**Product**
An automatic machine that feeds tangless wire thread inserts and winds them into tapped holes. It has two work stations.

**Who needs it**
Makers of aluminium housings and covers, who now fit inserts by hand and miss depth or skip holes.

**Work**
- Insert: tangless M6, 12 mm fitted length. Free coil 7.40–7.95 mm across and 9.5–10.4 mm long.
- Set 0.75–1.5 mm below the part's face.
- Holes anywhere in a 500 × 400 mm field at each station.
- One station takes housings with faces 250–400 mm above their fixture plate. The other takes flat covers.
- 30 kg of part per station.
- One station can be loaded while the other works. With both working, each sets an insert every 12 s.
- Positioning moves at 500 mm/s.
- A bad hole must not break the tool.
- Two shifts, 250 days a year.

**Site**
- Floor space 3.5 × 1.9 m and height 2.4 m, without the mains cord.
- 580 kg complete. Rolled in by hand, then levelled.
- 220 V single phase from a 16 A socket, 850 W nominal. Air at 6 bar.
- Insert feeding below 75 dB(A) at 1 m.

**Safety**
- Emergency stops to IEC 60204-1.
- The operator is guarded from moving tools. Opening a guard stops them.

**Business**
- 240 machines a year.
- Works cost aim: €18,000.
- We are a medium-sized machine builder with machining, sheet-metal, welding, coating and assembly shops. Regular suppliers cast, forge, mould, extrude, grind and heat-treat for us, and we buy standard automation parts.

## Design

**What 12 seconds allows**

One insert takes 44 turns: 14.5 to pick it up, 13 to drive it and 16.5 to back out. At 375 rpm that is 44 / 6.25 = 7.0 s. Moves and air strokes bring the cycle to about 10.2 s. One head serving both stations would have only 6 s, so each station gets its own head.

**Layout: what has to move independently**

| Choice | Alternative | Why it loses |
|---|---|---|
| Two shuttle tables under a fixed beam | Moving beam over fixed tables | Both heads would share the front-to-back move, so neither station could be loaded alone |
| Linear axes | Two jointed arms | Each must carry an 8 kg head over a field 640 mm across its diagonal; two bought arms work against the cost aim |
| Inserts blown through tubes | A bowl feeder on each head | The bowl's drive alone weighs 12.6 kg, more than the head |
| Air-fed spindle | The Z screw follows the thread | A mistimed start could press with 360 N; air at 1.5 bar on a 16 mm piston gives 30 N |

The tables stand 810 mm apart. Fully forward, a fixture's rear edge is 110 mm in front of the hood, clear for loading. Between limit sensors each spindle covers 550 × 455 mm of its 620 × 460 mm fixture.

The heads reach faces from 210 mm above the low plate. A flat cover there would need about 190 mm more Z stroke. Nine 257 mm posts lift the second fixture instead. Its head stops with the jaw 9 mm above the 20 mm locators.

**One drive set, six times**

The cost aim decides this. All six linear axes share one 16 × 10 ball screw size, motor mount, bearing pair and tail support, so 1,440 mounts are made a year.

- Speed: 3,000 rpm × 10 mm = 500 mm/s.
- X and Y force: 0.9 × 2π × 1.27 N m / 10 mm = 720 N, and 2,150 N at peak.
- The worst table weighs an estimated 58 kg loaded. Stopping from 500 mm/s in the 5 mm before its buffer takes 25 m/s², or 1,450 N for the table alone.
- X blocks: 16.5 kg acting as far out as the spindle, 201 mm, on rails 76 mm apart loads each block with about 210 N. A stop at 25 m/s² adds about 650 N, as the blocks stand 64 mm apart along the rails. They are rated 4.61 kN.
- Z: an 8 kg head puts 0.14 N m on its screw. The motor gives 0.64 N m. A ball screw runs back, so this motor has a brake.

The columns stand 1,680 mm apart. A centre post between the tables halves the beam's span.

**A spindle meant to spare its tool**

A 400 W servo and 8:1 reducer turn a ball spline with 9 N m rated and 27 N m at peak. On the 6 mm mandrel even the rated torque would be 3 kN at the pawl. A slip clutch passes only 0.8 N m, or about 260 N. The head is overpowered for M6; that is the price of using the same servo as X and Y.

The air cylinder moves the spline through a fork and bearing, so turning and feeding stay independent. A plastic ring meets the part's face and sets the insert's top 1 mm below it. Sag in table or part therefore doesn't change the depth.

**Getting one coil to the mandrel**

The shortest coil, 9.5 mm, is longer than the widest, 7.95 mm, so a bowl can sort it. The last 5 mm wide ledge should drop crosswise coils. On the 12° bank the shortest has its middle 4.75 cos 12° + 3.7 sin 12° = 5.4 mm from the wall, only 0.5 mm past the ledge's edge, so this margin is thin. If any stay on, the ledge must be narrowed.

A gate passes one insert to a 9 mm bore tube. It lands in an 8.2 mm nest, a fibre sensor sees it, and a pin grips it. Bowls and gates stand in a separate foam-lined cabinet, which keeps noise in and vibration off the beam.

**Pieces and how they are made**

| Pieces | Material | Process | What it asks of the shape |
|---|---|---|---|
| Base and stand frames | S235 | Sawn tube, welded | Square cuts |
| Hood frame | 6063-T6 | Sawn tube, welded | Square cuts |
| 29 seats on the deck | S235 | Welded bar, then milled together | Datum edges; welding distortion is cut away |
| Doors, base floor, left base panel | DC01 | Laser, folded | 20 mm flanges stiffen 1 mm sheet; the 0.8 mm floor is flat and welded to the sills |
| Right and rear base panels, hood skins | 5052-H32 | Laser, folded | Same flanges, at a third of the weight |
| Beam, troughs, Z beds, rail supports, columns | 6063-T6 | Extruded, sawn; precision seats milled | Constant section; 423 m of beam a year suits a die |
| Mounts, saddles, yokes, housings | 6061-T6 | Milled | Cutter radii, bores from one set-up |
| Tables, fixture plates | 6061-T6 | Routed ground plate | Flat faces stay as bought |
| Drive sleeves, barrels | 42CrMo4 | Turned | Bearing seats ground in one setting |
| Jaws, gates | 42CrMo4 | Milled, hardened, nickel plated | Wear faces for coils |
| Bowls | Stainless 304 | Spun | Round wall; track welded in |
| Locators, contact rings | Acetal | Milled, turned | Soft against the part |
| Feeder cabinet panels, lid | 5052-H32 | Laser, folded | Flanges screw into profile slots |

Castings would need patterns and still need the same seats milled. Bought parts are servos, drives, guides, screws, reducers, splines, clutches, mandrels, cylinders, valves and vibrators.

**Leads that follow the heads**

Y motor leads pass through the deck. Head leads climb the columns and ride chains above the beam, with motor and encoder leads in separate rooms. An arch of slack takes the Z stroke. The feed tubes enter through the roof behind these leads and join the same chains.

**Building and servicing**

1. Weld the base, mill its seats, coat it and fit the feet.
2. Fit rail supports, drive modules and tables.
3. Erect columns, post and beam; hang the Z modules and bench-built heads.
4. Fit the electrical plate, lower the hood and hang the doors.
5. Build the feeder cabinet, connect it and teach the holes.

Z motors lift out through a roof hatch. The right side door opens only 12° until the feeder cabinet is rolled away.

**Check against the brief**

| Target | Verdict |
|---|---|
| Field 500 × 400 mm | Met: 550 × 455 mm |
| Faces 250–400 mm high; flat covers | Met: from 210 mm, with the raised jaw 496 mm above the low plate; covers on the raised plate |
| 30 kg per station | Met for the load: even all 570 N on one block is far below its 26.5 kN. The stop within 5 mm must be worked out before release, then tested, as the screw, rotor and sensor delay take their share; if it falls short, the limit sensors must move inward |
| Load one station while the other works | Met for motion; guarding is below |
| 500 mm/s | Met: 3,000 rpm at a 10 mm lead, and the longest screw allows about 3,600 rpm |
| 12 s per insert | 10.2 s calculated; to be tested |
| Depth 0.75–1.5 mm | Set to 1 mm; to be tested |
| Feeding the stated coil | To be tested, above all the shortest coils |
| Tool survives a bad hole | Clutch at 0.8 N m; the pawl's strength at 260 N is to be worked out and tested |
| Two shifts | 1.2 million inserts per head a year: tool and pawl wear to be tested, life of guides, screws and cylinders to be worked out |
| 3.5 × 1.9 × 2.4 m | Met: 3.12 × 1.68 × 2.12 m over feet, keys and feed tubes |
| 580 kg | Missed: estimated 613 kg |
| Rolled in, levelled | Met: about 488 kg on four castors is 122 kg each. On an uneven floor two opposite castors can carry 244 kg each, against 300 kg, which one reaches only with the centre of mass about 240 mm off the middle |
| 220 V, 16 A, 850 W | 3.9 A expected in use, 7.4 A with all axes starting; power to be tested |
| Air at 6 bar | Met: the cylinders are sized at 6 bar and the valves take 8 bar |
| 75 dB(A) | To be tested |
| IEC 60204-1 stops | Drives brake, then lose torque after 0.1 s; to be tested |
| Operator guarded | Missed: hood doors are interlocked, but the front opening is not guarded |
| €18,000 | Not costed, which must be done before release; served by the shared drive set, extrusions and folded sheet |

**Open front, castors and weight**

The open front lets the tables shuttle without a powered door. Before use each station needs its own light curtain and fixed screens, with the buttons outside them and both safety circuit and air split by side, so that reaching in stops only that side. The curtains' safe distance must fit the 0.22 m of depth still free; a hand at 2 m/s covers 0.20 m in the 0.1 s before torque is lost, so that delay must be cut.

Castors for 200 kg would be 44 kg short on an uneven floor, so the machine rolls on low ones for 300 kg. Their 65 mm wheels leave 30 mm for a strong swivel head under the same frame.

In steel, the hood and base panels would weigh 85 kg and the machine 665 kg. Most of their sheet is 1 mm or less, so thinning can't save enough; in aluminium, all but the left panel, they weigh 34 kg. That panel is still steel; in aluminium, with a welded earth stud like the other two, it would save another 4.5 kg. The doors stay steel for their magnetic catches. An open rear door of 7.5 kg loads each hinge sideways with 42 N, which bends its aluminium post only 0.2 mm.

That leaves 33 kg too much. A deck of thin sheet between its seats must save this, plus what the guards add; its weight and stiffness are still to be calculated.

Neither the guards nor the lighter deck is in the model below yet, and its release waits for both.

design.py (build123d, millimetres) builds the pieces and their assembly, and ends with product, the parts list, where each made piece names the folder of its shop programs. Its other words: bodies: what moves as one, the first standing still; joins: how the copies of a body hold; joints: a tree, each at 0 in the pose drawn; stops: copies that meet at the end of a range; loops: pins that close a linkage; couples: gears, screws, belts and cables; springs: their two ends; cables: drawn only; order: each copy with the way it comes from, and how far; show: about six seconds of the product at work; carries: the load of its use; yearly: how many are made in a year; spec: the ratings, loads, sizes and flows of such a product; drives: what moves each axis; tools: tool points with their payload. Part 1 of 6:

FILE: design.py
"""Two-head, two-table gantry robot that installs tangless thread inserts, with its feeder cabinet."""
import math
from collections import defaultdict, namedtuple

from build123d import *


UP, DOWN, RIGHT, LEFT, BACK, FRONT = (0, 0, 1), (0, 0, -1), (1, 0, 0), (-1, 0, 0), (0, 1, 0), (0, -1, 0)
CAP, BUTTON, SUNK, GRUB = "ISO4762", "ISO7380", "ISO10642", "ISO4026"
SCREW_NAME = {CAP: "Cap screw", BUTTON: "Button screw", SUNK: "Countersunk screw", GRUB: "Set screw"}
PITCH = {3: 0.5, 4: 0.7, 5: 0.8, 6: 1, 8: 1.25, 10: 1.5, 16: 2}
CLEARANCE = {3: 3.4, 4: 4.5, 5: 5.5, 6: 6.6, 8: 9}
COUNTERBORE = {3: 6.5, 4: 8.2, 5: 9.5, 6: 11, 8: 14.5}
CAP_HEAD = {3: 5.5, 4: 7, 5: 8.5, 6: 10, 8: 13}
BUTTON_HEAD = {3: 5.7, 4: 7.6, 5: 9.5, 6: 10.5, 8: 14}
LEAD_IN = 0.5
RIVET_NUT, RIVET_NUT_L = 7, 11  # M5, flush head
WELD_STUD_L, STUD_FLANGE = 12, 0.8  # M5, ISO 13918
DOWEL, DOWEL_LENGTH, DOWEL_PRESS, DOWEL_SLIP = 5, 12, 4.98, 5.03  # m6 pins
PIN_COLLAR, PIN_COLLAR_T, DOWEL_DEEP = 8, 1.5, 8

# A set of like screws: the way their shanks point, and where their heads bear. Threads on the axes, heads and feeders take medium threadlocker.
Screws = namedtuple("Screws", "kind d length way points")
# A round and a relieved locating pin: the way they are pressed in, and where they cross the joint's face.
Pins = namedtuple("Pins", "way points")


def pm(half, middle=0):
    return middle - half, middle + half


def grid(xs, ys, zs):
    xs, ys, zs = ([v] if isinstance(v, (int, float)) else v for v in (xs, ys, zs))
    return [(x, y, z) for x in xs for y in ys for z in zs]


def row(count, pitch, middle=0):
    return [middle + (k - (count - 1) / 2) * pitch for k in range(count)]


def ring(radius, count, z, start=0):
    angles = [math.radians(start + 360 * k / count) for k in range(count)]
    return [(radius * math.cos(a), radius * math.sin(a), z) for a in angles]


# Base cabinet
WIDTH, DEPTH, DECK, DECK_T = 1800, 1600, 760, 5
HALF = WIDTH / 2
FRAME_Z, TUBE, TUBE_WALL, LIGHT_WALL = 105, 50, 2, 1.5
FRAME_TOP = DECK - DECK_T
BAY_Z, BAY_H = (FRAME_Z + FRAME_TOP) / 2, FRAME_TOP - FRAME_Z - 2 * TUBE
BEARERS_Y, UPRIGHT, UPRIGHTS_X = (430, 965), 25, row(3, 550)
SEAT_T, SEAT_BAR, SEAT_EDGE = 3, 6, 5  # seats for the axes: welded on the deck, then all milled in one set-up, each with a datum edge
DATUM = DECK + SEAT_T
FLOOR_T, FLOOR_INSET = 0.8, 23
SKIN, FLANGE, PANEL_GAP, PANEL_EAR = 1, 20, 2, 36
TAB, TAB_T = 30, 5
FOOT_PLATE, FOOT_PLATE_T, FOOT_THREAD, FOOT_LIFT = (210, 90), 10, 16, 22
BASE_FOOT, BASE_CASTOR, STAND_FOOT, STAND_CASTOR = (25, 25), (155, 50), (58, 66), (172, 42)
CASTOR_H, WHEEL_D, CASTOR_TRAIL = FRAME_Z - FOOT_PLATE_T, 65, 28
CASTOR_SCREWS = Screws(CAP, 6, 12, UP, grid(pm(28), pm(28), -3))
SIDE_PANEL, REAR_PANEL = DEPTH / 2 - TUBE, HALF - TUBE
PANEL_SCREW = Screws(BUTTON, 5, 8, BACK, [(0, 0, 0)])
FAN_AT = (-560, 0, 60)
FAN_SCREWS = Screws(BUTTON, 4, 10, BACK, grid(pm(52.5), 0, pm(52.5)))  # 120 mm fan

# Recesses in the right side: middle (y, z), width, height, depth
Recess = namedtuple("Recess", "y z width height depth")
SOCKET_RECESS, AIR_RECESS = Recess(216, 603, 252, 90, 30), Recess(587, 386, 350, 382, 80)
ROCKER_X, INLET_X, FUSE_X, SOCKET_X = 77, 11, -44, -88
ROCKER_CUT, INLET_CUT, INLET_NOSE = (22, 30), (36, 30), (28, 20)  # the inlet is IEC 60320 C20
SPARE_HOLE, PANEL_SPARE, RECESS_SPARES = 4, (114 - DEPTH / 2, 0, 513 - BAY_Z), grid((8, -112), 0, -31)
AIR_SOCKETS = grid(row(3, 29, 105), SKIN, -72)
MAIN_BULKHEAD, *BULKHEADS = grid(row(7, 26, 25), SKIN, -112) + grid(row(5, 25, 1), SKIN, -72)  # the upper row is spare
BLOW_BULKHEADS = BULKHEADS[2:6:3]
SMALL_BULKHEADS = [p for p in BULKHEADS if p not in BLOW_BULKHEADS]
PANEL_EARTHS = {"Right panel": (-680, -130), "Left panel": (380, -180), "Rear panel": (600, -200)}
WALL_PLUG_AT = (700, 1650)
REGULATOR_AT = (-10, SKIN, 35)
REGULATOR_SCREWS = Screws(CAP, 4, 8, BACK, grid(pm(12), -SKIN, 0))

# Hood
HOOD_Y, HOOD_TOP, HOOD_R, ROOF_SEAM = 650, 2060, 40, 750
OPENING, OPENING_TOP, OPENING_R = 778, 1638, 20
HOOD_TUBE, RAIL_WALL, BEARER_H, HOOD_FOOT_T, TUBE_SETBACK, HOOD_TIE = 25, 1.2, 40, 5, 3.5, 100
HEAD_RAIL_Z = HOOD_TOP - SKIN - BEARER_H - HOOD_TUBE / 2  # the posts carry the head rails, and these the roof bearers
HOOD_POST, BEARER_L, HOOD_FLANGE_H = HEAD_RAIL_Z - HOOD_TUBE / 2 - DECK - HOOD_FOOT_T, WIDTH - 8, 1230
FASCIA_RIBS_X, FASCIA_RIB_Z = pm(116), (OPENING_TOP + TUBE_SETBACK + HOOD_TUBE, HOOD_TOP - HOOD_R)  # they take a finger's push on the screen
HOOD_FOOT_SCREW = Screws(BUTTON, 5, 10, DOWN, [(55, 0, HOOD_FOOT_T)])
ROOF_BEARERS_Y, TUBE_Y, ROOF_SLOT, ROOF_SLOTS_X = (ROOF_SEAM, 1200), 1060, (260, 40), (-600, 600)
ROOF_SLOT_Y = 1260  # from here the feed tubes hang behind the leads that travel with the heads
TUBE_CLIP_X, TUBE_CLIP_Z = 880, 12
LAMP_L, LAMP_SCREWS = 900, Screws(BUTTON, 5, 12, UP, grid(pm(460), 0, -2))
ROOF_HATCH, ROOF_HATCH_Y, ROOF_HATCH_LAP = (400, 100), 840, 26  # the Z motors lift out here
ROOF_HATCH_SCREWS = Screws(BUTTON, 5, 12, DOWN, grid(pm(150), pm(65), SKIN))
SWITCH_TAB, SWITCH_X, SWITCH_D, SWITCH_L, SWITCH_GAP = 50, 35, 12, 60, 2
SCREEN_Z, BEZEL, SCREEN_CUT, SCREEN_DEEP = 1783, (204, 148), (192, 138), 32
CLAMP_Y = SCREEN_DEEP + 0.6  # drawn down onto the case, the clamp springs and each leg presses the fascia with 180 N
SCREEN_SCREWS = Screws(CAP, 4, 10, FRONT, grid(pm(85), CLAMP_Y + 2, 0))  # into brass inserts

# Doors. x runs from the hinge's axis to the free edge, y inward, z from the door's middle.
Door = namedtuple("Door", "near far half hinges window handle")
BASE_DOOR = Door(1, 847, 272, 188, None, None)
SIDE_DOOR = Door(1, 599, 512, 340, (275, 330, 684), 544)
REAR_DOOR = Door(1, 783, 512, 340, (392, 454, 696), None)
BOX_DOOR = Door(5, 546, 262, 187, (277, 280, 244), 502)
BASE_HINGE_X, SIDE_HINGE_Y, REAR_HINGE_X, BOX_HINGE_X, HOOD_DOOR_Z, DOOR_GAP = 849, 1437, 785, 548, 1394, 2
LEAF, LEAF_H, LEAF_T, LEAF_HOLE = 28, 48, 5, 17
HINGE_SCREWS = Screws(SUNK, 5, 16, BACK, grid(0, -LEAF_T, pm(13)))
PAD, PAD_T = (16, 44), 3
PANE_T, PANE_LAP, STUD_EDGE, WINDOW_R = 3, 25, 13, 18
HANDLE_CUT = (34, 100)
LOCK_EDGE, LOCK_THREAD, BASE_LOCK_Z, REAR_LOCK_Z, CAM_Y = 51, 19, 18, 43, 20.5
CAM_SCREW = Screws(BUTTON, 5, 8, FRONT, [(0, CAM_Y + 2, 0)])
BOLT_EDGE, BOLT_END, BOLT_Y, BOLT_L, BOLT_THROW, BOLT_SPRING = 40, 35, 30, 60, 15, (8, 55)
BOLT_STUDS, DOOR_EARTH_X = grid(pm(15), 0, BOLT_L / 2), 120
RIB, RIB_DEEP, RIB_WALL, RIB_LONG, RIB_SHORT, RIB_Z = 25, 10, 1, 980, 524, 402
WINDOW_FRAME, BOX_PANE = (340, 300), (292, 256)

# Ball screw drive, common to all six linear axes; z runs along the screw from its shoulder, y away from its bed
SCREW_D, LEAD, JOURNAL, JOURNAL_L, DRIVE_END, DRIVE_END_L = 16, 10, 12, 28, 10, 13
NUT_D, NUT_FLANGE, NUT_FLANGE_T, NUT_FLATS, NUT_L, NUT_SEAT = 28, 48, 10, 40, 47, 50
NUT_FLOAT = 0.5  # the nut finds the screw's line in its bore, and is tightened at the motor's end; the tail support at the other
AXIS_H, BED_T, MOUNT, MOUNT_L = 30, 10, 60, 73
BED = -AXIS_H - BED_T
RETAINER_T, BUFFER_T, TAIL_T, TAIL_FOOT = 4, 10, 16, 40
RETAINER_GAP = 0.3  # the outer rings stand this proud of the mount, so the retainer clamps them
NUT_HOME = RETAINER_T + BUFFER_T + NUT_FLANGE_T
TAIL_AT = NUT_HOME + NUT_SEAT + BUFFER_T  # plus the stroke
BEARINGS = {"7001": (12, 28, 8), "6900": (10, 22, 6), "6901": (12, 24, 6), "6806": (30, 42, 7)}
SPIGOT, MOTOR_SHAFT, MOTOR_SHAFT_L, MOTOR_L, BRAKE_MOTOR_L, ENCODER_L = 50, 14, 30, 100, 116, 28  # 60 mm servo flange
FLANGE_HOLES = pm(24.75)
MOTOR_SCREWS = Screws(CAP, 5, 16, UP, grid(FLANGE_HOLES, FLANGE_HOLES, -8))
RETAINER_SCREWS = Screws(BUTTON, 4, 10, DOWN, grid(pm(16), pm(16), RETAINER_T))
MOUNT_SCREWS = Screws(CAP, 5, 16, BACK, grid(pm(22), BED + 5.5, (-24, -50)))
TAIL_SCREWS = Screws(CAP, 5, 12, BACK, grid(pm(13), BED + 5.5, (TAIL_T / 2, TAIL_FOOT - TAIL_T / 2)))
NUT_SCREWS = Screws(BUTTON, 5, 20, UP, ring(19, 4, -NUT_FLANGE_T, 45))  # low heads leave the buffer its stroke
COUPLING_D, COUPLING_L, COUPLING_Z = 32, 34, -64
SCREW_GRUB, MOTOR_GRUB = Screws(GRUB, 5, 10, FRONT, [(0, 14.5, 28)]), Screws(GRUB, 5, 8, FRONT, [(0, 14.5, 8)])
LEAD_HOLE, LEAD_HOLE_Z = 24, -MOUNT_L - MOTOR_L + ENCODER_L / 2

# Limit and home sensors, and the steel flag that passes them; x runs out of the bed's side, y from the sensor's screw
SENSOR_T, SENSOR_GAP, SENSOR_LEAD_Y, SENSOR_Y, TROUGH_SENSOR_Y = 6.5, 1.5, -5.5, -18, -13
FLAG, FLAG_T, FLAG_X, FLAG_Z = 22, 1.5, SENSOR_T + SENSOR_GAP, 39
OVERRUN = 5  # from where a limit sensor trips to the buffer
HOME_PITCH = 40  # from the near limit sensor to the home sensor: like sensors stand two widths clear of each other
SENSOR_SCREW = Screws(CAP, 3, 12, LEFT, [(SENSOR_T, 0, 0)])
FLAG_SCREWS = Screws(BUTTON, 3, 6, LEFT, grid(FLAG_X + FLAG_T, 50, pm(6)))

# Y axes and tables
LANE_X, RAIL_X, Y_STROKE, Y_SHOULDER = 405, 255, 650, 1055
SUPPORT, SUPPORT_L, SUPPORT_Y = (40, 80), 1300, 744
SUPPORT_SEAT, RAIL_EDGE, FLOOR_STOCK = 77, 1.5, 0.5  # each rail lies on a milled seat against a datum edge; the screw's floor is milled with it
Guide = namedtuple("Guide", "width height pitch screw sink top block_w block_l steel_l along across thread")
GUIDE_25 = Guide(23, 22, 60, 6, 9, 36, 70, 84, 58, 45, 57, 8)
GUIDE_15 = Guide(15, 10, 40, 3, 4.5, 16, 32, 42, 27, 20, 25, 3)
GUIDE_9 = Guide(9, 6.5, 20, 3, 3.5, 10, 20, 29, 19, 10, 15, 3)
Y_RAIL_SCREWS = Screws(CAP, 6, 25, FRONT, grid(0, 13, row(21, GUIDE_25.pitch)))
SUPPORT_SCREWS = Screws(CAP, 6, 20, BACK, grid(0, -DECK_T - SEAT_T, row(4, 380)))
TROUGH, TROUGH_H, TROUGH_Y, TROUGH_FLOOR, TROUGH_WALL = 106, 70, (138, 1300), 4, 3
TROUGH_Z = (Y_SHOULDER - TROUGH_Y[1], Y_SHOULDER - TROUGH_Y[0])
TROUGH_SCREWS_X, TROUGH_SCREWS_Z = pm(70), (-200, 0, 330, 560, 860)
TROUGH_SCREWS = Screws(CAP, 5, 12, FRONT, grid(TROUGH_SCREWS_X, BED + TROUGH_FLOOR, TROUGH_SCREWS_Z))
CAP_HALF, CAP_H, CAP_T, CAP_REBATE = 110, 118, 20, 12
CAP_SCREWS = Screws(CAP, 5, 25, DOWN, grid(pm(100), (25, 60), CAP_T - 6))
CROWN, CROWN_R, CROWN_T = [(-88, 103), (-55, 115), (55, 115), (88, 103)], 150, 2
CROWN_SCREWS = Screws(BUTTON, 4, 8, FRONT, grid(pm(18), CROWN[1][1] + CROWN_T / 2, CAP_REBATE / 2))
TABLE, TABLE_T, TABLE_Y, RISER_T, BLOCKS_Y = (600, 420), 12, 310, 15, 150
TABLE_WINDOWS = [(0, -85, 280, 170), (0, 130, 260, 90), (-235, 0, 80, 190), (235, 0, 80, 190)]
TABLE_Z = DATUM + SUPPORT_SEAT + GUIDE_25.top + RISER_T
YOKE_TOP, YOKE_WING = TABLE_Z - DATUM + BED, (95, TROUGH + FLAG_X)
YOKE_SCREWS = Screws(CAP, 6, 16, FRONT, grid(pm(sum(YOKE_WING) / 2), YOKE_TOP + 5.5, (12, 38)))
BLOCK_SCREWS = Screws(CAP, 8, 30, DOWN, grid(pm(GUIDE_25.across / 2), pm(GUIDE_25.along / 2), 3.5))
TRAY_X, TRAY_Y, TRAY, TRAY_END = -155, (680, 1460), (80, 30), 70
TRAY_SCREWS = Screws(BUTTON, 5, 6, DOWN, grid(pm(20), 365, SKIN))
CHAIN_H, CHAIN_SIDE, CHAIN_BAR, END_LINK_L = 19, 6, 2, 60
Y_CHAIN_W, Y_CHAIN_Y = 57, (700, 1040)
Y_CHAIN_SCREWS = Screws(BUTTON, 4, 8, DOWN, grid(pm(150), 0, CHAIN_BAR))
FIXTURE, FIXTURE_T, POST_D, POST_L = (620, 460), 10, 20, 257
FIXTURE_SCREWS = Screws(CAP, 8, 20, DOWN, grid(pm(167), 35, FIXTURE_T))
FIXTURE_DOWELS = Pins(DOWN, grid(pm(167), -60, 0))
POSTS = grid(pm(290), pm(200), 0) + grid(0, (-165, 0, 165), 0) + grid(pm(220), 0, 0)
POST_SCREWS = Screws(SUNK, 6, 20, UP, POSTS)
POST_TOP_SCREWS = Screws(SUNK, 6, 20, DOWN, [(x, y, FIXTURE_T) for x, y, _ in POSTS])
LOCATOR, LOCATOR_L = (25, 20), {"Locator": 110, "Long locator": 180}
LOW_LOCATORS = [("Locator", -62, -150, 0), ("Locator", -255, -125, -42), ("Locator", -232, 135, 45), ("Locator", -22, 212, 0), ("Locator", 89, 212, 0),
                ("Locator", 287, 65, 95)]
HIGH_LOCATORS = [("Long locator", 60, -205, 0), ("Locator", -205, -178, -32), ("Locator", -292, 110, 88), ("Long locator", 3, 212, 0), ("Long locator", 282, -20, 85)]
LOW_PINS, HIGH_PINS = [(68, -145), (-138, 180)], [(228, 144)]
PIN_SCREW = Screws(SUNK, 5, 16, UP, [(0, 0, 0)])
PART_SENSOR_AT, PART_SENSOR = (TRAY_X, 90), (8, 20)  # M8 x 1, IEC 60947-5-2
PART_SENSOR_Z = TABLE_T - 0.3  # its face lies close under the fixture, as aluminium gives a third of its range

# Gantry. The beam lies like the left X drive: x up, y to the front, z along it.
BEAM_L, BEAM_Z, BEAM_Y, BEAM_DEEP, BEAM_WALL = 1764, 1562, 926, 71, 8
MODULE, CHANNEL, RAILS_X = 50, 30.5, 38
COLUMN, COLUMN_X, COLUMN_Y, COLUMN_FOOT, COLUMN_FOOT_T = 80, 840, 957, (90, 144), 15
COLUMN_L = BEAM_Z - MODULE - DATUM - COLUMN_FOOT_T
COLUMN_SCREWS = Screws(CAP, 8, 25, UP, grid(pm(20), pm(20), -6))
COLUMN_PADS, COLUMN_PAD_HOLES = grid(-20, pm(58), -COLUMN_FOOT_T - SEAT_T - DECK_T), pm(12)
COLUMN_FOOT_SCREWS = Screws(CAP, 8, 35, DOWN, [(x + u, y, 0) for x, y, _ in COLUMN_PADS for u in COLUMN_PAD_HOLES])
COLUMN_PAD, COLUMN_PAD_T = (52, 40), 10
BEAM_SCREWS = Screws(CAP, 8, 25, DOWN, grid(pm(20), 20, COLUMN_L + BEAM_WALL))
PROFILE, POST_PLATE, POST_PLATE_T = 40, (74, 48), 12
CENTRE_POST_L = BEAM_Z - MODULE - DATUM - 2 * POST_PLATE_T
CORE_SCREW = Screws(CAP, 8, 20, UP, [(0, 0, -3.5)])
POST_PLATE_SCREWS = Screws(CAP, 5, 20, DOWN, grid(pm(30), pm(16), 0))
X_STROKE, X_SHOULDER, HEADS_X = 560, 707, {-1: 360, 1: 340}
Z_STROKE, Z_SHOULDER, Z_BED_END, X_RAIL_L, Z_RAIL_L = 260, 1860, 398, 1390, 380
Z_RAIL_AT = Z_BED_END - 1 - Z_RAIL_L / 2
Z_WORKING = {-1: 210, 1: Z_STROKE}  # the left head's lower limit sensor stops its jaw above the raised fixture's locators
X_RAIL_SCREWS = Screws(CAP, 3, 12, FRONT, grid(0, 5.5, row(35, GUIDE_15.pitch)))
Z_RAIL_SCREWS = Screws(CAP, 3, 12, FRONT, grid(0, 5.5, row(9, GUIDE_15.pitch)))
SADDLE_L, SADDLE_PLATE, WING, WING_TOP, PLATE_T = 110, 28, (44, MODULE + FLAG_X), 36, 12
HEAD_SHIFT = LANE_X - (X_SHOULDER - NUT_HOME - (SADDLE_L + X_STROKE) / 2)  # each Z axis sits outboard of its saddle, so its stroke is centred on its table
SADDLE_BLOCKS = grid(pm(RAILS_X), 0, pm(32, SADDLE_L / 2))
SADDLE_SCREWS = Screws(CAP, 3, 10, FRONT, [p for x, _, z in SADDLE_BLOCKS for p in grid(pm(GUIDE_15.across / 2, x), 22.5, pm(GUIDE_15.along / 2, z))])
WING_SCREWS = Screws(CAP, 5, 16, FRONT, grid(pm(51), WING_TOP + 6, pm(32, SADDLE_L / 2)))
WING_DOWELS = Pins(FRONT, grid(pm(51), WING_TOP, SADDLE_L / 2))
Z_BED_SCREWS = Screws(CAP, 5, 16, FRONT, grid(pm(20), BED + 4.5, pm(35, Z_SHOULDER - BEAM_Z)))
Z_BED_DOWELS = Pins(BACK, grid(0, BED, pm(40, Z_SHOULDER - BEAM_Z)))
END_T, STRIP, STRIP_T = 10, 42, 2
END_SCREWS = Screws(CAP, 5, 16, DOWN, grid(pm(39), -28, END_T - 5.5))
STRIP_SCREWS = Screws(BUTTON, 4, 8, FRONT, grid(pm(20), AXIS_H + STRIP_T, 0))
STRIP_ON_MOUNT = -22
CHAIN_Y, CHAIN_W, CHAIN_X, CHAIN_R, CHAIN_DIVIDERS = 1010, 100, (385, 805), 75, pm(21)
CHAIN_SHELF_T, CHAIN_FIXING = 2, -26
CHAIN_SCREWS = Screws(BUTTON, 4, 10, DOWN, grid(pm(195), CHAIN_FIXING, CHAIN_BAR))
CHAIN_SHELF_SCREWS = Screws(BUTTON, 4, 8, DOWN, grid(pm(40), CHAIN_FIXING, 0))
END_LINK_SCREWS = Screws(BUTTON, 4, 8, DOWN, grid(pm(15), 0, CHAIN_BAR))
ARM_SCREWS = Screws(BUTTON, 4, 8, BACK, grid(pm(38), BED - 2, 120))
Z_SCREW_Y = BEAM_Y - WING_TOP - PLATE_T + BED

# Head. The origin is on the spindle's axis, under the shelf; +x is outboard.
SHELF_Z, SHELF_T, SHELF, HEAD_BACK = 1559, 17, 35, 65
SPINDLE_Y = Z_SCREW_Y - WING_TOP - PLATE_T - HEAD_BACK
HEAD_PLATE, HEAD_SHOULDER, HEAD_PLATE_H = 75, 90, 275
HEAD_COVER, HEAD_COVER_BACK, HEAD_COVER_T, HEAD_COVER_L = 33, 42, 1.5, 331
HOUSING, HOUSING_Z, HOUSING_L, BEARING_SPAN = HEAD_COVER - HEAD_COVER_T, SHELF_T + PLATE_T, 139, 52
REDUCER_Z, REDUCER_L, RATIO = HOUSING_Z + HOUSING_L, 80, 8
SPINDLE_SPEED = 6 * 3000 / RATIO  # degrees a second at the motor's rated speed
SLEEVE_Z, SLEEVE_L, SPLINE_D, SPLINE_NUT = 22, 140, 13, (24, 36)
SHELF_SCREWS = Screws(CAP, 6, 20, FRONT, grid(pm(15), HEAD_BACK + 5.5, SHELF_T / 2))
SHELF_DOWELS = Pins(BACK, grid(pm(28), HEAD_BACK, SHELF_T / 2))
HOUSING_DOWELS = grid(pm(26), 0, 0)  # pressed through the housing's base, they enter both the housing and the shelf
HOUSING_SCREWS = Screws(CAP, 5, 40, UP, grid(pm(26), pm(10), 0))
REDUCER_SCREWS = Screws(CAP, 5, 20, UP, grid(FLANGE_HOLES, FLANGE_HOLES, -PLATE_T))
COVER_SCREWS = [Screws(BUTTON, 3, 8, (-s, 0, 0), grid(s * HEAD_COVER, 0, (66, 110))) for s in (-1, 1)]
SPLINE_KEY, SPLINE_KEY_L, SPLINE_KEY_TOP, SPLINE_KEYWAY_L, RUN_OUT = 3, 17, 13.6, 32, 5.5
SPLINE_GRUB = Screws(GRUB, 5, 5, FRONT, [(0, 16, 24)])  # holds the nut endwise
END_PLAY = 0.15  # of the spindle's bearings
FEED_Y, FEED_STROKE, FORK_Z, FORK_T = 47, 75, -17, 10
FORK_SCREWS = Screws(BUTTON, 3, 6, DOWN, grid(0, pm(17), FORK_T + 2))
CHUCK_Z, CHUCK_L = -52, 39
CHUCK_PIN, CHUCK_GRUB = (0, -10, 27), Screws(GRUB, 5, 5, FRONT, [(0, 9.5, 9)])
CLUTCH_D, CLUTCH_L, CLUTCH_SHANK, CLUTCH_HUB = 23, 13, (10, 18), (16, 8)  # it slips at 0.8 N m: 260 N on the pawl's hook
CLUTCH_GRUB = Screws(GRUB, 4, 6, FRONT, [(0, 8.3, -CLUTCH_L - CLUTCH_HUB[1] / 2)])
TIP_Z, MANDREL_D, MANDREL_L, MANDREL_THREAD, PIVOT_Z, PAWL_SWING = -131, 6, 75, 57, 20, 2.5
INSERT_L, FREE_D, FREE_L = 12, (7.4, 7.95), (9.5, 10.4)  # tangless insert M6 x 2 d, NA0276: fitted length; least and most size of the free coil
INSERT_ON_MANDREL, SET_DEPTH = 3.5, 1  # its leading end from the mandrel's tip; its top below the work's face
RING_T, BARREL_L, BARREL_DEEP, GUIDE_Z, GUIDE_SEAT, GUIDE_TRAVEL = 2, 33, 27, 4.5, 18, INSERT_L + 0.5
BARREL_Z = INSERT_ON_MANDREL + INSERT_L + SET_DEPTH + RING_T  # set on the mandrel's thread, and locked by a nut
BRACKET_X, BRACKET_Y, LEG, LEG_TOP, ARM_Z = 65, HEAD_BACK - PLATE_T, (37, 75), 176, (-130, -85)
BRACKET_SCREWS = Screws(CAP, 5, 20, BACK, grid(0, BRACKET_Y, (110, 156)))
BRACKET_DOWELS = Pins(BACK, grid(0, HEAD_BACK, (97, 169)))
CHECK_VALVE, CHECK_VALVE_Z = (20, 24, 36), 217
CHECK_PORTS = grid(pm(5), HEAD_BACK - 20, CHECK_VALVE_Z)
PILOT_PORT = (0, HEAD_BACK - 12, CHECK_VALVE_Z)
CHECK_SCREWS = Screws(CAP, 3, 30, BACK, grid(0, HEAD_BACK - CHECK_VALVE[1], pm(12, CHECK_VALVE_Z)))
JAW_STROKE, JAW_RAIL_Z, JAW_RAIL_L, JAW_ROD, JAW_Z = 50, -122, 90, (38, -100), (-150, -134)
NEST_D, NEST_DEEP, JAW_FRONT = 8.2, FREE_L[1] + 0.6, -22
GRIP_Z, GRIP_THREAD, GRIP_BORE, GRIP_PIN, GRIP_STROKE, GRIP_REACH, GRIP_L = sum(JAW_Z) / 2, (10, 14), 6, 3, 5, 9, 25
GRIP_CLEAR = 0.4  # the gripping pin waits this far behind the nest's wall until the insert has landed
JAW_RAIL_SCREWS = Screws(CAP, 3, 8, FRONT, grid(0, 3, row(4, GUIDE_9.pitch)))
JAW_SCREWS = Screws(CAP, 3, 10, BACK, grid(pm(GUIDE_9.along / 2), 36, pm(GUIDE_9.across / 2, JAW_RAIL_Z)))
JAW_HALF = 15
JAW_ROD_ENDS = [Screws(GRUB, 4, 9, (-s, 0, 0), [(s * JAW_HALF, *JAW_ROD)]) for s in (-1, 1)]
LUG_X, LUG_T = -27, 10
LUG_SCREWS = Screws(CAP, 4, 20, FRONT, grid(0, HEAD_BACK, pm(9, JAW_ROD[1])))
INLET_TOP, INLET_SEAT, INLET_BORE, FEED_TUBE, FEED_BORE, FITTING_THREAD = -30, 16, 8.6, 12, 9, 16
INLET_SCREWS = Screws(CAP, 5, 20, FRONT, grid(0, HEAD_BACK, (-75, -45)))

# Things on the deck
STATION_X, STATION_Y, TEACH_AT, DISPLAY_AT = 841, 108, (742, 118), (812, 580)
BOX_FOOT_SCREWS = Screws(CAP, 4, 16, UP, grid(-15, pm(35), -DECK_T))
DUCT, DUCT_X, RISER_HOLE, RISER_X, RISER_Y, SMALL_HOLE = 40, 775, 70, 805, 1075, 20
STATION_HOLE, SCREEN_HOLE, SENSOR_HOLE, TRAY_HOLE = (826, 273), (828, 690), (TROUGH + 36, 500), (TRAY_X, TRAY_Y[0] - 20)
SMALL_HOLES = [SCREEN_HOLE] + [p for s in (-1, 1) for p in ((s * STATION_HOLE[0], STATION_HOLE[1]), *((s * LANE_X + x, y) for x, y in (SENSOR_HOLE, TRAY_HOLE)))]

# Electrical plate, with x and z from its middle
PLATE, PLATE_SKIN = (1200, 480), 2
PLATE_Y = BEARERS_Y[0] - TUBE / 2 - PLATE_SKIN
PLATE_SCREWS = Screws(BUTTON, 5, 12, BACK, grid(0, 0, pm(225)))
DRIVES_AT = grid(row(8, 68, -272), 0, 120)
CONTROLLER_AT, SUPPLY_AT, FILTER_AT, BOARD_AT = (170, 0, 120), (330, 0, 120), (410, 0, 120), (170, -10, -110)
MANIFOLDS_AT, DUMP_VALVE_AT = grid((320, 460), 0, -110), (490, 0, 120)
EARTH_AT, EARTH_SCREW = (100, 0, -210), Screws(BUTTON, 5, 12, BACK, [(0, -1.6, 0)])
UNIT_SCREWS = Screws(BUTTON, 5, 12, BACK, grid(0, -2, pm(85)))
DIN_AT, DIN_L = (-220, 0, -130), 600
DIN_SCREWS = Screws(BUTTON, 5, 12, BACK, grid(pm(285), -1, 0))
BOARD, BOARD_T, BOARD_HOLES = (100, 70), 1.6, grid(pm(45), pm(30), 0)
BOARD_PLUGS = {"supply": (-28, -26), "control": (28, -26), "left": (-28, 27), "right": (28, 27)}
BOARD_SCREWS = Screws(BUTTON, 3, 6, DOWN, [(x, y, BOARD_T) for x, y, _ in BOARD_HOLES])
SPACER_SCREWS = Screws(BUTTON, 3, 6, UP, [(x, y, BOARD_AT[1] - PLATE_SKIN) for x, y, _ in BOARD_HOLES])

# Feeder cabinet, with x and y from its middle
FEEDER_AT, FEEDER, STAND_TUBE = (1615, 1010), (1170, 800), 40
BOX_Z, BOX_TOP, BOX_FLOOR_T, PROFILE_CAP_T = 690, 1260, 5, 3
STAND_TOP = BOX_Z - BOX_FLOOR_T
CORNER = ((FEEDER[0] - PROFILE) / 2, (FEEDER[1] - PROFILE) / 2)
SPAN = (FEEDER[0] - 2 * PROFILE, FEEDER[1] - 2 * PROFILE)
SHELF_TOP = FRAME_Z + STAND_TUBE
CROSS_RIB_L = SPAN[1] - 8
BOX_H = BOX_TOP - PROFILE - BOX_Z
BOX_SKIN, BOX_FLANGE, FOAM_T, LIP = 1.5, 30, 10, 4
BOX_FLOOR_SCREWS = Screws(SUNK, 5, 16, DOWN, grid(0, (-250, 0, 200), BOX_FLOOR_T))
BOX_POST_SCREW = Screws(CAP, 8, 25, UP, [(0, 0, -BOX_FLOOR_T)])
RAIL_END_SCREW = Screws(BUTTON, 8, 20, UP, [(0, 0, -LIP)])
KEY_HOLE = 6.6  # through the posts, for these screws' 5 mm hex key
BOX_PANEL_Z, LID_Y = pm(190), pm(250)
HATCH, HATCH_T, HATCH_X, HATCH_Y, HATCH_LAP, PULL_Y = (420, 460), 4, 285, 15, 15, 80
PULL_SCREWS = Screws(BUTTON, 6, 12, UP, grid(0, pm(47), 0))
STOP_SCREWS = Screws(BUTTON, 5, 8, DOWN, grid(pm(45), 30, 3))
STOP_MAGNETS = grid(pm(45), 0, 22)
UPPER_STOP_T, UPPER_STOP_DROP = 3, 30
UPPER_STOP_SCREWS = Screws(BUTTON, 5, 12, FRONT, grid(0, RIB / 2 + UPPER_STOP_T, (25, 50)))  # into the lid's rib
TANK_AT, TANK_D, TANK_L, TANK_Z = (-52, 270), 230, 640, 168
TANK_SCREWS = Screws(CAP, 6, 10, UP, grid(pm(205), pm(55), -SKIN))

# Bowl feeders: place and turn of each on the box floor, then sizes from the bowl's axis
BOWLS = [(-248, -150, 0), (405, 117, 90)]
BOWL_Z, BOWL_R, BOWL_H, BOWL_T, BOWL_CORNER = 160, 120, 95, 2, 3
SPIRAL, SPIRAL_Z, SPIRAL_PITCH, SPIRAL_END, BANK = (10, 2), 6, 38, 660, 12  # banked, so that the inserts roll to the wall and stay there
LEDGE, LEDGE_END = (5, 2), 720  # it reaches past the middle of an insert that lies lengthwise, but not of one that lies across
GUTTER_Z, GUTTER_START, CONE_R = 8.5, 50, 109  # cone, gutter and spiral each lie lower than the one before
WIPER_ANGLE, WIPER_GAP, WIPER_REACH, WIPER_TIP = 700, 9.2, 4, 0.1  # set on sample inserts before it is tacked
BOWL_SCREW = Screws(CAP, 8, 25, DOWN, [(0, 0, 11)])
VIBRATOR_SCREWS = Screws(CAP, 6, 16, UP, ring(75, 3, -BOX_FLOOR_T, 30))
TRACK_X, TRACK_Z, TRACK_END, BRIDGE_Z, BRIDGE_T, BRIDGE_Y = BOWL_R - 4, 234, 260, 134, 3, (140, 305)
INSERT_Z, GATE_STROKE, GATE_Y, GATE_BODY = 246.5, 25, (268, 268.3 + FREE_L[1]), (261, 295)
GROOVE, FUNNEL, ENTRY_BORE, POCKET_BORE = 8.4, (11, 25), 8.6, 8.8  # the way widens at each step from the track to the tube
GATE_Z, GATE_T, GATE_TAIL = (238, 259), FREE_L[1] + 0.1, GATE_STROKE + 6  # the gate holds one insert, and its tail keeps the next one back
GATE_RELIEF, GATE_RAMP = 2.5, (6, 14)  # the next insert's nose stands free in the relief, and the ramp eases it back into the track
GATE_START, GATE_END = TRACK_X - GATE_TAIL - 12, TRACK_X + 57
GATE_STOP = Screws(GRUB, 5, 12, RIGHT, [(GATE_START, sum(GATE_Y) / 2, INSERT_Z)])  # sets the gate to the track; the rod's thread sets it to the outlet
BRIDGE_SCREWS = Screws(CAP, 5, 8, DOWN, grid(pm(92, TRACK_X), (160, 285), BRIDGE_T))
LINEAR_SCREWS = Screws(CAP, 5, 12, UP, grid(TRACK_X, (165, 235), BRIDGE_Z - BRIDGE_T))
GATE_BODY_SCREWS = Screws(CAP, 5, 12, UP, grid(pm(12, TRACK_X + 7), 278, BRIDGE_Z - BRIDGE_T))
TRACK_SCREWS = Screws(CAP, 4, 20, DOWN, grid(pm(12, TRACK_X), (165, 235), TRACK_Z + 11.5))
GATE_LID_SCREWS = Screws(BUTTON, 4, 8, DOWN, grid((GATE_START + 10, GATE_END - 10), 287, GATE_Z[1] + 2))
FEEDER_CONTROLLERS, FEEDER_EARTH = [(-470, 200), (400, -150)], (-430, 50)
TUBE_HOLE, TUBE_HOLES, FEEDER_HOLE = 30, [(-121, 315), (-70, 258)], (-485, -230)


# Frames of the sub-assemblies

def frame(origin, x_dir, y_dir):
    return Plane(origin, x_dir, Vector(x_dir).cross(Vector(y_dir))).location


def facing(at, way):
    return Plane(at, z_dir=way).location


def hand(side):
    """Turns a flat piece half round for the left side."""
    return Rot(0, 0, 0 if side > 0 else 180)


def trip_points(stroke):
    """Where the near limit, home and far limit sensors sit along a drive."""
    near = NUT_HOME + FLAG_Z - FLAG / 2 + OVERRUN
    return near, near + HOME_PITCH, near + FLAG + stroke - 2 * OVERRUN


HERE, OVER = Location(), Rot(0, 180, 0)
ALONG_Y = frame((0, 0, 0), RIGHT, UP)
Y_DRIVE = Pos(0, Y_SHOULDER, DATUM - BED) * ALONG_Y
ON_TABLE = Pos(0, TABLE_Y, TABLE_Z)
YOKE_ON_TABLE = ON_TABLE.inverse() * Y_DRIVE * Pos(0, 0, NUT_HOME + Y_STROKE - OVERRUN)
SUPPORTS = [Pos(x, SUPPORT_Y, DATUM) * ALONG_Y for x in pm(RAIL_X)]
TROUGH_ENDS = [Pos(0, BED, TROUGH_Z[0]) * OVER, Pos(0, BED, TROUGH_Z[1])]
TRAY_AT = Pos(TRAY_X, sum(TRAY_Y) / 2, DECK)
Y_CHAIN = frame((TRAY_X, sum(Y_CHAIN_Y) / 2, DECK + SKIN), BACK, LEFT)
Y_END_LINK = frame((TRAY_X, (TABLE[1] - END_LINK_L) / 2, 0), BACK, RIGHT)
BEAM = frame((0, BEAM_Y, BEAM_Z), UP, FRONT)
X_DRIVES = {-1: Pos(0, 0, -X_SHOULDER), 1: OVER * Pos(0, 0, -X_SHOULDER)}
BEAM_ENDS = [turn * Pos(0, 0, BEAM_L / 2) for turn in (HERE, OVER)]
COLUMNS = {s: Pos(s * COLUMN_X, COLUMN_Y, DATUM + COLUMN_FOOT_T) for s in (-1, 1)}
CENTRE_POST = Pos(0, BEARERS_Y[1], DATUM + POST_PLATE_T)
POST_ENDS = [Rot(0, 0, 90), Pos(0, 0, CENTRE_POST_L) * OVER]
CHAIN_SHELF = Pos(0, CHAIN_Y, BEAM_Z + MODULE + CHAIN_SHELF_T)
CHAINS = {s: CHAIN_SHELF * Pos(s * sum(CHAIN_X) / 2, 0, 0) for s in (-1, 1)}
Z_DRIVE = frame((0, Z_SCREW_Y, Z_SHOULDER), RIGHT, FRONT)
Z_ON_SADDLE = frame((SADDLE_L / 2 - HEAD_SHIFT, BEAM_Y, BEAM_Z), DOWN, FRONT).inverse() * Z_DRIVE
END_LINK = Z_DRIVE.inverse() * CHAIN_SHELF * Pos(0, 0, 2 * CHAIN_R)
HEAD = Pos(0, SPINDLE_Y, SHELF_Z)
SADDLE_ON_HEAD = HEAD.inverse() * Z_DRIVE * Pos(0, 0, NUT_HOME + OVERRUN)
JAW_RAIL = frame((0, BRACKET_Y, JAW_RAIL_Z), UP, FRONT)
TROUGH_SIDE = Pos(TROUGH, TROUGH_SENSOR_Y, 0)
BED_SIDES = {-1: Pos(-MODULE, SENSOR_Y, 0) * OVER, 1: Pos(MODULE, SENSOR_Y, 0)}
Y_SENSORS = [Pos(0, 0, z) * TROUGH_SIDE for z in trip_points(Y_STROKE)]
X_SENSORS = [Pos(0, 0, s * (X_SHOULDER - z)) * BED_SIDES[1] for s in (-1, 1) for z in trip_points(X_STROKE)]
Z_SENSORS = {s: [Pos(0, 0, z) * face for z in trip_points(Z_WORKING[s])] for s, face in BED_SIDES.items()}
ON_PLATE = Pos(0, PLATE_Y, BAY_Z)
BOARD_ON_PLATE = Pos(BOARD_AT) * ALONG_Y
ON_DECK = [Pos(x, y, DECK) for x, y in ((-STATION_X, STATION_Y), (STATION_X, STATION_Y), TEACH_AT, DISPLAY_AT)]
LAMP = Pos(0, ROOF_BEARERS_Y[1], HOOD_TOP - SKIN - BEARER_H)
SIDE_LATCH_Y = SIDE_HINGE_Y - SIDE_DOOR.far - DOOR_GAP
POST_INSET = SKIN + HOOD_TUBE / 2
# Each hood post: its piece and place; its foot points along its own y, away from the skin.
HOOD_POSTS = [(piece, Pos(s * x, y, DECK) * Rot(0, 0, s * turn)) for s in (-1, 1) for piece, x, y, turn in (
    ("Hood post", OPENING + TUBE_SETBACK + HOOD_TUBE / 2, HOOD_Y + POST_INSET, 0),
    ("Hood post", HALF - POST_INSET, SIDE_LATCH_Y - TUBE_SETBACK - HOOD_TUBE / 2, 90),
    ("Hood hinge post", HALF - POST_INSET, SIDE_HINGE_Y + LEAF_HOLE, 90),
    ("Hood hinge post", REAR_HINGE_X + LEAF_HOLE, DEPTH - POST_INSET, 180))]
# Door switches, with x running away from the post or rail that carries each
DOOR_SWITCHES = {(door, s): place for s in (-1, 1) for door, place in (
    ("side", frame((s * (HALF - SKIN - FLANGE), SIDE_LATCH_Y - TUBE_SETBACK, HOOD_DOOR_Z + 450), BACK, (-s, 0, 0))),
    ("rear", frame((s * 220, DEPTH - SKIN - FLANGE, HOOD_DOOR_Z + REAR_DOOR.half + DOOR_GAP + TUBE_SETBACK), DOWN, FRONT)))}


# Features. Each works on the piece that is being built.

LOW = (Align.CENTER, Align.CENTER, Align.MIN)
ADD, CUT = Mode.ADD, Mode.SUBTRACT


def block(xs, ys, zs, mode=ADD, r=0, along=Axis.Z):
    """A box between limits, with the edges along one axis rounded."""
    low, high = zip(*(sorted(v) for v in (xs, ys, zs)))
    box = Solid.make_box(*(b - a for a, b in zip(low, high)), Plane(low))
    add(box.fillet(r, box.edges().filter_by(along)) if r else box, mode=mode)


def rods(d, points, way, length, mode=ADD, at=HERE):
    with Locations([at * facing(p, way) for p in points]):
        Cylinder(d / 2, length, align=LOW, mode=mode)


def holes(d, points, way, depth, at=HERE):
    rods(d, points, way, depth, CUT, at)


def disc(d, zs, mode=ADD):
    rods(d, [(0, 0, min(zs))], UP, abs(zs[1] - zs[0]), mode)


def seat(d, points, way, depth, at=HERE):
    """A bore with a lead-in."""
    holes(d, points, way, depth, at)
    with Locations([at * facing(p, way) for p in points]):
        Cone(d / 2 + LEAD_IN, d / 2, LEAD_IN, align=LOW, mode=CUT)


def clearance(screws, sink=0, at=HERE):
    """Clearance holes, counterbored over the heads or countersunk."""
    holes(CLEARANCE[screws.d], screws.points, screws.way, screws.length, at)
    if sink:
        holes(COUNTERBORE[screws.d], screws.points, -Vector(screws.way), sink, at)
    if screws.kind == SUNK:
        with Locations([at * facing(p, screws.way) for p in screws.points]):
            Cone(1.12 * screws.d, screws.d / 2, 0.62 * screws.d, align=LOW, mode=CUT)


def tapped(screws, through=0, at=HERE):
    """Tapped holes: two pitches past the screw's tip and drilled two more, or right through."""
    pitch = PITCH[screws.d]
    holes(screws.d, screws.points, screws.way, screws.length + 2 * pitch + through, at)
    if not through:
        holes(round(screws.d - pitch, 1), screws.points, screws.way, screws.length + 4 * pitch, at)


def pin_seats(pins, depth, at=HERE):
    holes(DOWEL_PRESS, pins.points, pins.way, depth, at)
    holes(PIN_COLLAR + 0.5, pins.points[1:], pins.way, PIN_COLLAR_T, at)


def pin_holes(pins, depth, at=HERE):
    holes(DOWEL_SLIP, pins.points, -Vector(pins.way), depth, at)


def outline(points):
    """A closed outline through (x, y) or (x, y, corner radius)."""
    with BuildSketch(mode=Mode.PRIVATE) as sketch:
        corners = [p[:2] for p in points]
        turn = sum(a[0] * b[1] - a[1] * b[0] for a, b in zip(corners, corners[1:] + corners[:1]))
        Polygon(*corners[::1 if turn > 0 else -1], align=None)
        for x, y, radius in (p for p in points if len(p) == 3):
            fillet(sketch.vertices().sort_by_distance((x, y, 0))[0], radius)
    return sketch.face()


def both_sides(points):
    return points + [(-p[0], *p[1:]) for p in reversed(points)]


def prism(points, span, plane=Plane.XY, mode=ADD):
    """An outline on a plane, drawn from one offset to another."""
    extrude(plane.offset(span[0]) * outline(points), span[1] - span[0], dir=plane.z_dir, mode=mode)


def turned(points, mode=ADD, at=HERE):
    """A body turned about z from (radius, z)."""
    add(at * Solid.revolve(Plane.XZ * outline(points), 360, Axis.Z), mode=mode)


def hexagon(across_flats, zs, mode=ADD):
    prism([p[:2] for p in ring(across_flats / math.sqrt(3), 6, 0)], zs, mode=mode)


def folded(line, t, radius):
    """The section of a sheet that is bent along a middle line, with that inside radius."""
    points, sides = [Vector(*p) for p in line], {1: [], -1: []}
    runs = [(b - a).normalized() for a, b in zip(points, points[1:])]
    for k, p in enumerate(points):
        before, after = runs[max(k - 1, 0)], runs[min(k, len(runs) - 1)]
        across = Vector(-before.Y - after.Y, before.X + after.X) / (1 + before.dot(after))
        for side, corners in sides.items():
            q, turn = p + across * (side * t / 2), before.cross(after).Z * side
            corners.append((q.X, q.Y) if abs(turn) < 1e-9 else (q.X, q.Y, radius + t * (turn < 0)))
    return sides[1] + sides[-1][::-1]


def pan(xs, zs, depth=FLANGE, t=SKIN, ear=0):
    """A sheet on y = 0 with four flanges folded toward +y; with ear, they stop short and the corners stay flat."""
    bend, middle = 2 * t, Pos(sum(xs) / 2, 0, sum(zs) / 2)
    sizes = ((xs[1] - xs[0]) / 2, (zs[1] - zs[0]) / 2)
    block(xs, (0, t), zs)
    for k in range(4):
        out, half, side = sizes[k % 2], sizes[1 - k % 2], Plane(middle * Rot(0, 90 * k, 0))
        reach, flat = half - (ear or 3 * t), Plane(side.location * Rot(-90, 0, 0))
        prism([(out - bend, -reach), (out, -reach), (out, reach), (out - bend, reach)], (0, t), flat, CUT)
        for s in (-1, 1):
            far = reach + 2 * t if ear else half
            prism([(out - 3 * t, s * reach), (out, s * reach), (out, s * far), (out - 3 * t, s * far)], (0, t), flat, CUT)
        prism(folded([(out - bend - t / 2, t / 2), (out - t / 2, t / 2), (out - t / 2, depth)], t, t), pm(reach), side)


def flange(at, out, way, length, depth=FLANGE, t=SKIN):
    """Folds that length of a sheet's edge, between two relief notches. at: its middle, on the outer face; out: away from the sheet."""
    side = Plane(frame(at, out, way))
    prism(square((-2 * t, t), (0, t)), pm(length / 2), side, CUT)
    for z in pm(length / 2 + t):
        prism(square((-3 * t, t), (0, t)), pm(t, z), side, CUT)
    prism(folded([(-2.5 * t, t / 2), (-t / 2, t / 2), (-t / 2, depth)], t, t), pm(length / 2), side)


def tube(size, length, wall=TUBE_WALL, deep=None):
    """Stock square or rectangular tube along z."""
    block(pm(size / 2), pm((deep or size) / 2), (0, length), r=1.5 * wall)
    block(pm(size / 2 - wall), pm((deep or size) / 2 - wall), (0, length), CUT, r=wall / 2)


def quarters(points):
    """An outline's part, repeated on all four sides."""
    return [[(x, y) for x, y in points], [(-y, x) for x, y in points], [(-x, -y) for x, y in points], [(y, -x) for x, y in points]]


def t_slot(x, y, half=10.5, deep=12.5):
    """An 8 mm T-slot in the face at x."""
    lower = [(x, -4.1), (x - LIP, -4.1), (x - LIP, -half), (x - 7, -half), (x - deep, -5)]
    return [(u, y + v) for u, v in lower + [(u, -v) for u, v in reversed(lower)]]


def square(xs, ys):
    return [(xs[0], ys[0]), (xs[1], ys[0]), (xs[1], ys[1]), (xs[0], ys[1])]


# Extruded sections: the outline, then the hollows
PROFILE_40 = [sum(quarters([(20, -18.5), *t_slot(20, 0), (20, 18.5)]), []), *quarters(square((12.5, 17.5), (12.5, 17.5))), [p[:2] for p in ring(3.3, 8, 0)]]
PROFILE_80 = [sum(quarters([(40, -38.5), *t_slot(40, -20), *t_slot(40, 20), (40, 38.5)]), []), *quarters(square((32.5, 37.5), (32.5, 37.5))),
              sum(quarters([(25, -13), (31, -7), (37, -7), (37, 7), (31, 7), (25, 13), (13, 13)]), [])]
SUPPORT_SECTION = [both_sides([(20, 0), *t_slot(20, 20, 8, 9), *t_slot(20, 60, 8, 9), (20, 80)]),
                   both_sides([(8.5, 14), (8.5, 26), (12, 30), (17.5, 30), (17.5, 50), (12, 50), (8.5, 54), (8.5, 63)]),
                   *[square((s * 6, s * 17.5), ys) for s in (-1, 1) for ys in ((2.5, 10), (70, 74.5))]]
TROUGH_SECTION = [both_sides([(x, y + BED) for x, y in [
    (TROUGH, 0), (TROUGH, TROUGH_H), (94, TROUGH_H), (94, 54), (TROUGH - TROUGH_WALL, 54), (TROUGH - TROUGH_WALL, 31), (94, 31), (94, 19),
    (TROUGH - TROUGH_WALL, 19), (TROUGH - TROUGH_WALL, TROUGH_FLOOR), (38, TROUGH_FLOOR), (32, BED_T), (32, BED_T + FLOOR_STOCK)]])]
CHANNEL_LIP = [(MODULE, RAIL_EDGE), (CHANNEL, RAIL_EDGE), (CHANNEL, FLOOR_STOCK - AXIS_H)]
Z_SECTION = [both_sides([(MODULE, BED), *CHANNEL_LIP])]
BEAM_SECTION = [both_sides([(MODULE, -BEAM_DEEP), *CHANNEL_LIP]), square(pm(MODULE - BEAM_WALL), (5 - BEAM_DEEP, BED))]


def extrusion(section, span):
    prism(section[0], span)
    for hollow in section[1:]:
        prism(hollow, span, mode=CUT)


# What is milled along each section: from x, to x, and the height that is left
RAIL_EDGE_X = RAILS_X + GUIDE_15.width / 2
CHANNEL_SEATS = [(*pm(RAIL_EDGE_X), 0), (*pm(CHANNEL), -AXIS_H)]
SUPPORT_SEATS, TROUGH_SEATS = [(-GUIDE_25.width / 2, SUPPORT[0] / 2 + 2, SUPPORT_SEAT)], [(*pm(34), -AXIS_H)]


def milled_seats(seats, span):
    for left, right, y in seats:
        block((left, right), (y, y + 5), span, CUT)


# Base cabinet

def make_base_post():
    with BuildPart() as post:
        tube(TUBE, FRAME_TOP - FRAME_Z)
    return post.part

def make_base_hinge_post():
    with BuildPart() as post:
        tube(TUBE, FRAME_TOP - FRAME_Z)
        for z in pm(BASE_DOOR.hinges, BAY_Z - FRAME_Z):
            holes(RIVET_NUT, HINGE_SCREWS.points, BACK, RIVET_NUT_L, Pos(HALF - TUBE / 2 - BASE_HINGE_X - LEAF_HOLE, -TUBE / 2, z))
    return post.part


def make_base_long_rail():
    with BuildPart() as rail:
        tube(TUBE, WIDTH - 2 * TUBE)
    return rail.part


def make_base_side_rail():
    with BuildPart() as rail:
        tube(TUBE, DEPTH - 2 * TUBE)
    return rail.part


def make_base_long_sill():
    with BuildPart() as sill:
        tube(TUBE, WIDTH - 2 * TUBE, LIGHT_WALL)
    return sill.part


def make_base_side_sill():
    with BuildPart() as sill:
        tube(TUBE, DEPTH - 2 * TUBE, LIGHT_WALL)
    return sill.part


def make_base_upright():
    with BuildPart() as upright:
        tube(UPRIGHT, BAY_H, deep=TUBE)
        holes(RIVET_NUT, PLATE_SCREWS.points, BACK, RIVET_NUT_L, Pos(0, -TUBE / 2 - PLATE_SKIN, BAY_H / 2))
    return upright.part


def make_base_floor():
    with BuildPart() as floor:
        with BuildSketch():
            RectangleRounded(WIDTH - 2 * TUBE - 2, DEPTH - 2 * FLOOR_INSET, 3)
            with Locations(*grid(UPRIGHTS_X, BEARERS_Y[0] - DEPTH / 2, 0)):
                RectangleRounded(UPRIGHT + 2, TUBE + 2, 3, mode=CUT)
        extrude(amount=FLOOR_T)
    return floor.part


def make_deck():
    top = Pos(0, -DEPTH / 2, -FRAME_TOP)
    with BuildPart() as deck:
        with BuildSketch():
            RectangleRounded(WIDTH, DEPTH, 3)
        extrude(amount=DECK_T)
        for s in (-1, 1):
            lane = top * Pos(s * LANE_X, 0, 0)
            for support in SUPPORTS:
                clearance(SUPPORT_SCREWS, at=lane * support)
            tapped(TROUGH_SCREWS, 1, lane * Y_DRIVE)
            tapped(TRAY_SCREWS, 1, lane * TRAY_AT)
            tapped(Y_CHAIN_SCREWS, 1, lane * Y_CHAIN)
            clearance(COLUMN_FOOT_SCREWS, at=top * COLUMNS[s] * hand(s))
            holes(LEAD_HOLE + 6, [(0, BED, LEAD_HOLE_Z)], FRONT, SEAT_T + DECK_T, lane * Y_DRIVE)
        holes(SMALL_HOLE, [(x, y, DECK) for x, y in SMALL_HOLES], DOWN, DECK_T, top)
        holes(RISER_HOLE, grid(pm(RISER_X), RISER_Y, DECK), DOWN, DECK_T, top)
        tapped(POST_PLATE_SCREWS, 1, top * CENTRE_POST * POST_ENDS[0])
        for _, place in HOOD_POSTS:
            tapped(HOOD_FOOT_SCREW, 1, top * place * Rot(0, 0, 90))
        for place in ON_DECK:
            clearance(BOX_FOOT_SCREWS, at=top * place * hand(place.position.X))
    return deck.part


def make_column_pad():  # welded under the deck
    with BuildPart() as pad:
        block(pm(COLUMN_PAD[0] / 2), pm(COLUMN_PAD[1] / 2), (-COLUMN_PAD_T, 0), r=3)
        holes(COLUMN_FOOT_SCREWS.d, grid(COLUMN_PAD_HOLES, 0, 0), DOWN, COLUMN_PAD_T)
    return pad.part


def deck_seat(across, long):
    """A length of flat bar, y up, that carries a piece of that width against a datum edge at its +z end."""
    block(pm(long / 2), (-SEAT_T, 0), pm(across / 2))
    block(pm(long / 2), (-SEAT_T, SEAT_BAR - SEAT_T), (across / 2, across / 2 + SEAT_EDGE))


def make_support_seat():
    with BuildPart() as pad:
        deck_seat(SUPPORT[0], 50)
        holes(CLEARANCE[SUPPORT_SCREWS.d], [(0, 0, 0)], FRONT, SEAT_T)
    return pad.part


def make_trough_seat():
    with BuildPart() as pad:
        deck_seat(2 * TROUGH, 25)
        holes(CLEARANCE[6], grid(0, 0, TROUGH_SCREWS_X), FRONT, SEAT_T)
    return pad.part


def make_column_seat():
    with BuildPart() as pad:
        deck_seat(*COLUMN_FOOT[::-1])
        for s in (-1, 1):
            clearance(COLUMN_FOOT_SCREWS, at=ALONG_Y.inverse() * Pos(0, 0, COLUMN_FOOT_T) * hand(s))
    return pad.part


def make_post_seat():
    with BuildPart() as pad:
        deck_seat(POST_PLATE[0], 50)
        holes(CLEARANCE[6], POST_PLATE_SCREWS.points, DOWN, SEAT_T, ALONG_Y.inverse() * POST_ENDS[0])
    return pad.part


def foot_plate(foot, castor):
    with BuildPart() as plate:
        block((0, FOOT_PLATE[0]), (0, FOOT_PLATE[1]), pm(FOOT_PLATE_T / 2), r=3)
        holes(FOOT_THREAD, [(*foot, -FOOT_PLATE_T / 2)], UP, FOOT_PLATE_T)
        tapped(CASTOR_SCREWS, 1, Pos(*castor, -FOOT_PLATE_T / 2))
    return plate.part


def make_base_foot_plate():
    return foot_plate(BASE_FOOT, BASE_CASTOR)


def make_stand_foot_plate():
    return foot_plate(STAND_FOOT, STAND_CASTOR)


def make_tab():
    with BuildPart() as tab:
        block(pm(TAB / 2), (0, TAB_T), pm(TAB / 2))
        tapped(PANEL_SCREW, 1)
    return tab.part


def make_hood_tab():  # in aluminium, to be welded to the hood's frame
    return make_tab()


def panel_corners(half):
    return grid(pm(half - TAB / 2), 0, pm((BAY_H - TAB) / 2))


def base_panel(half):
    pan(pm(half - PANEL_GAP), pm(BAY_H / 2 - PANEL_GAP), ear=PANEL_EAR)
    holes(CLEARANCE[6], panel_corners(half), BACK, SKIN)


def make_right_panel():
    with BuildPart() as panel:
        base_panel(SIDE_PANEL)
        for recess in (SOCKET_RECESS, AIR_RECESS):
            block(pm(recess.width / 2, recess.y - DEPTH / 2), (0, SKIN), pm(recess.height / 2, recess.z - BAY_Z), CUT, 2, Axis.Y)
        holes(SPARE_HOLE, [PANEL_SPARE], BACK, SKIN)
    return panel.part


def make_left_panel():
    with BuildPart() as panel:
        base_panel(SIDE_PANEL)
        clearance(FAN_SCREWS, at=Pos(FAN_AT))
        with BuildSketch(Plane.XZ):  # fan grille and air inlet
            with Locations((FAN_AT[0], FAN_AT[2]), (-FAN_AT[0], -FAN_AT[2])):
                with GridLocations(1, 10, 1, 10):
                    SlotOverall(90, 5)
        extrude(amount=-SKIN, mode=CUT)
    return panel.part


def make_rear_panel():
    with BuildPart() as panel:
        base_panel(REAR_PANEL)
    return panel.part


def recess_pan(recess):
    pan(pm(recess.width / 2 + SKIN), pm(recess.height / 2 + SKIN), recess.depth)


def make_socket_recess():
    with BuildPart() as recess:
        recess_pan(SOCKET_RECESS)
        for x, (w, h) in ((ROCKER_X, ROCKER_CUT), (INLET_X, INLET_CUT)):
            block(pm(w / 2, x), (0, SKIN), pm(h / 2), CUT)
        holes(12.3, [(FUSE_X, 0, 0)], BACK, SKIN)
        holes(16.3, [(SOCKET_X, 0, 0)], BACK, SKIN)  # GX16
        holes(SPARE_HOLE, RECESS_SPARES, BACK, SKIN)
    return recess.part


def make_air_recess():
    with BuildPart() as recess:
        recess_pan(AIR_RECESS)
        holes(16.3, AIR_SOCKETS, FRONT, SKIN)  # GX16, and the M16 thread of the mains outlet
        holes(16.3, [MAIN_BULKHEAD], FRONT, SKIN)
        holes(14.3, BLOW_BULKHEADS, FRONT, SKIN)
        holes(12.3, SMALL_BULKHEADS, FRONT, SKIN)
        clearance(REGULATOR_SCREWS, at=Pos(REGULATOR_AT))
    return recess.part
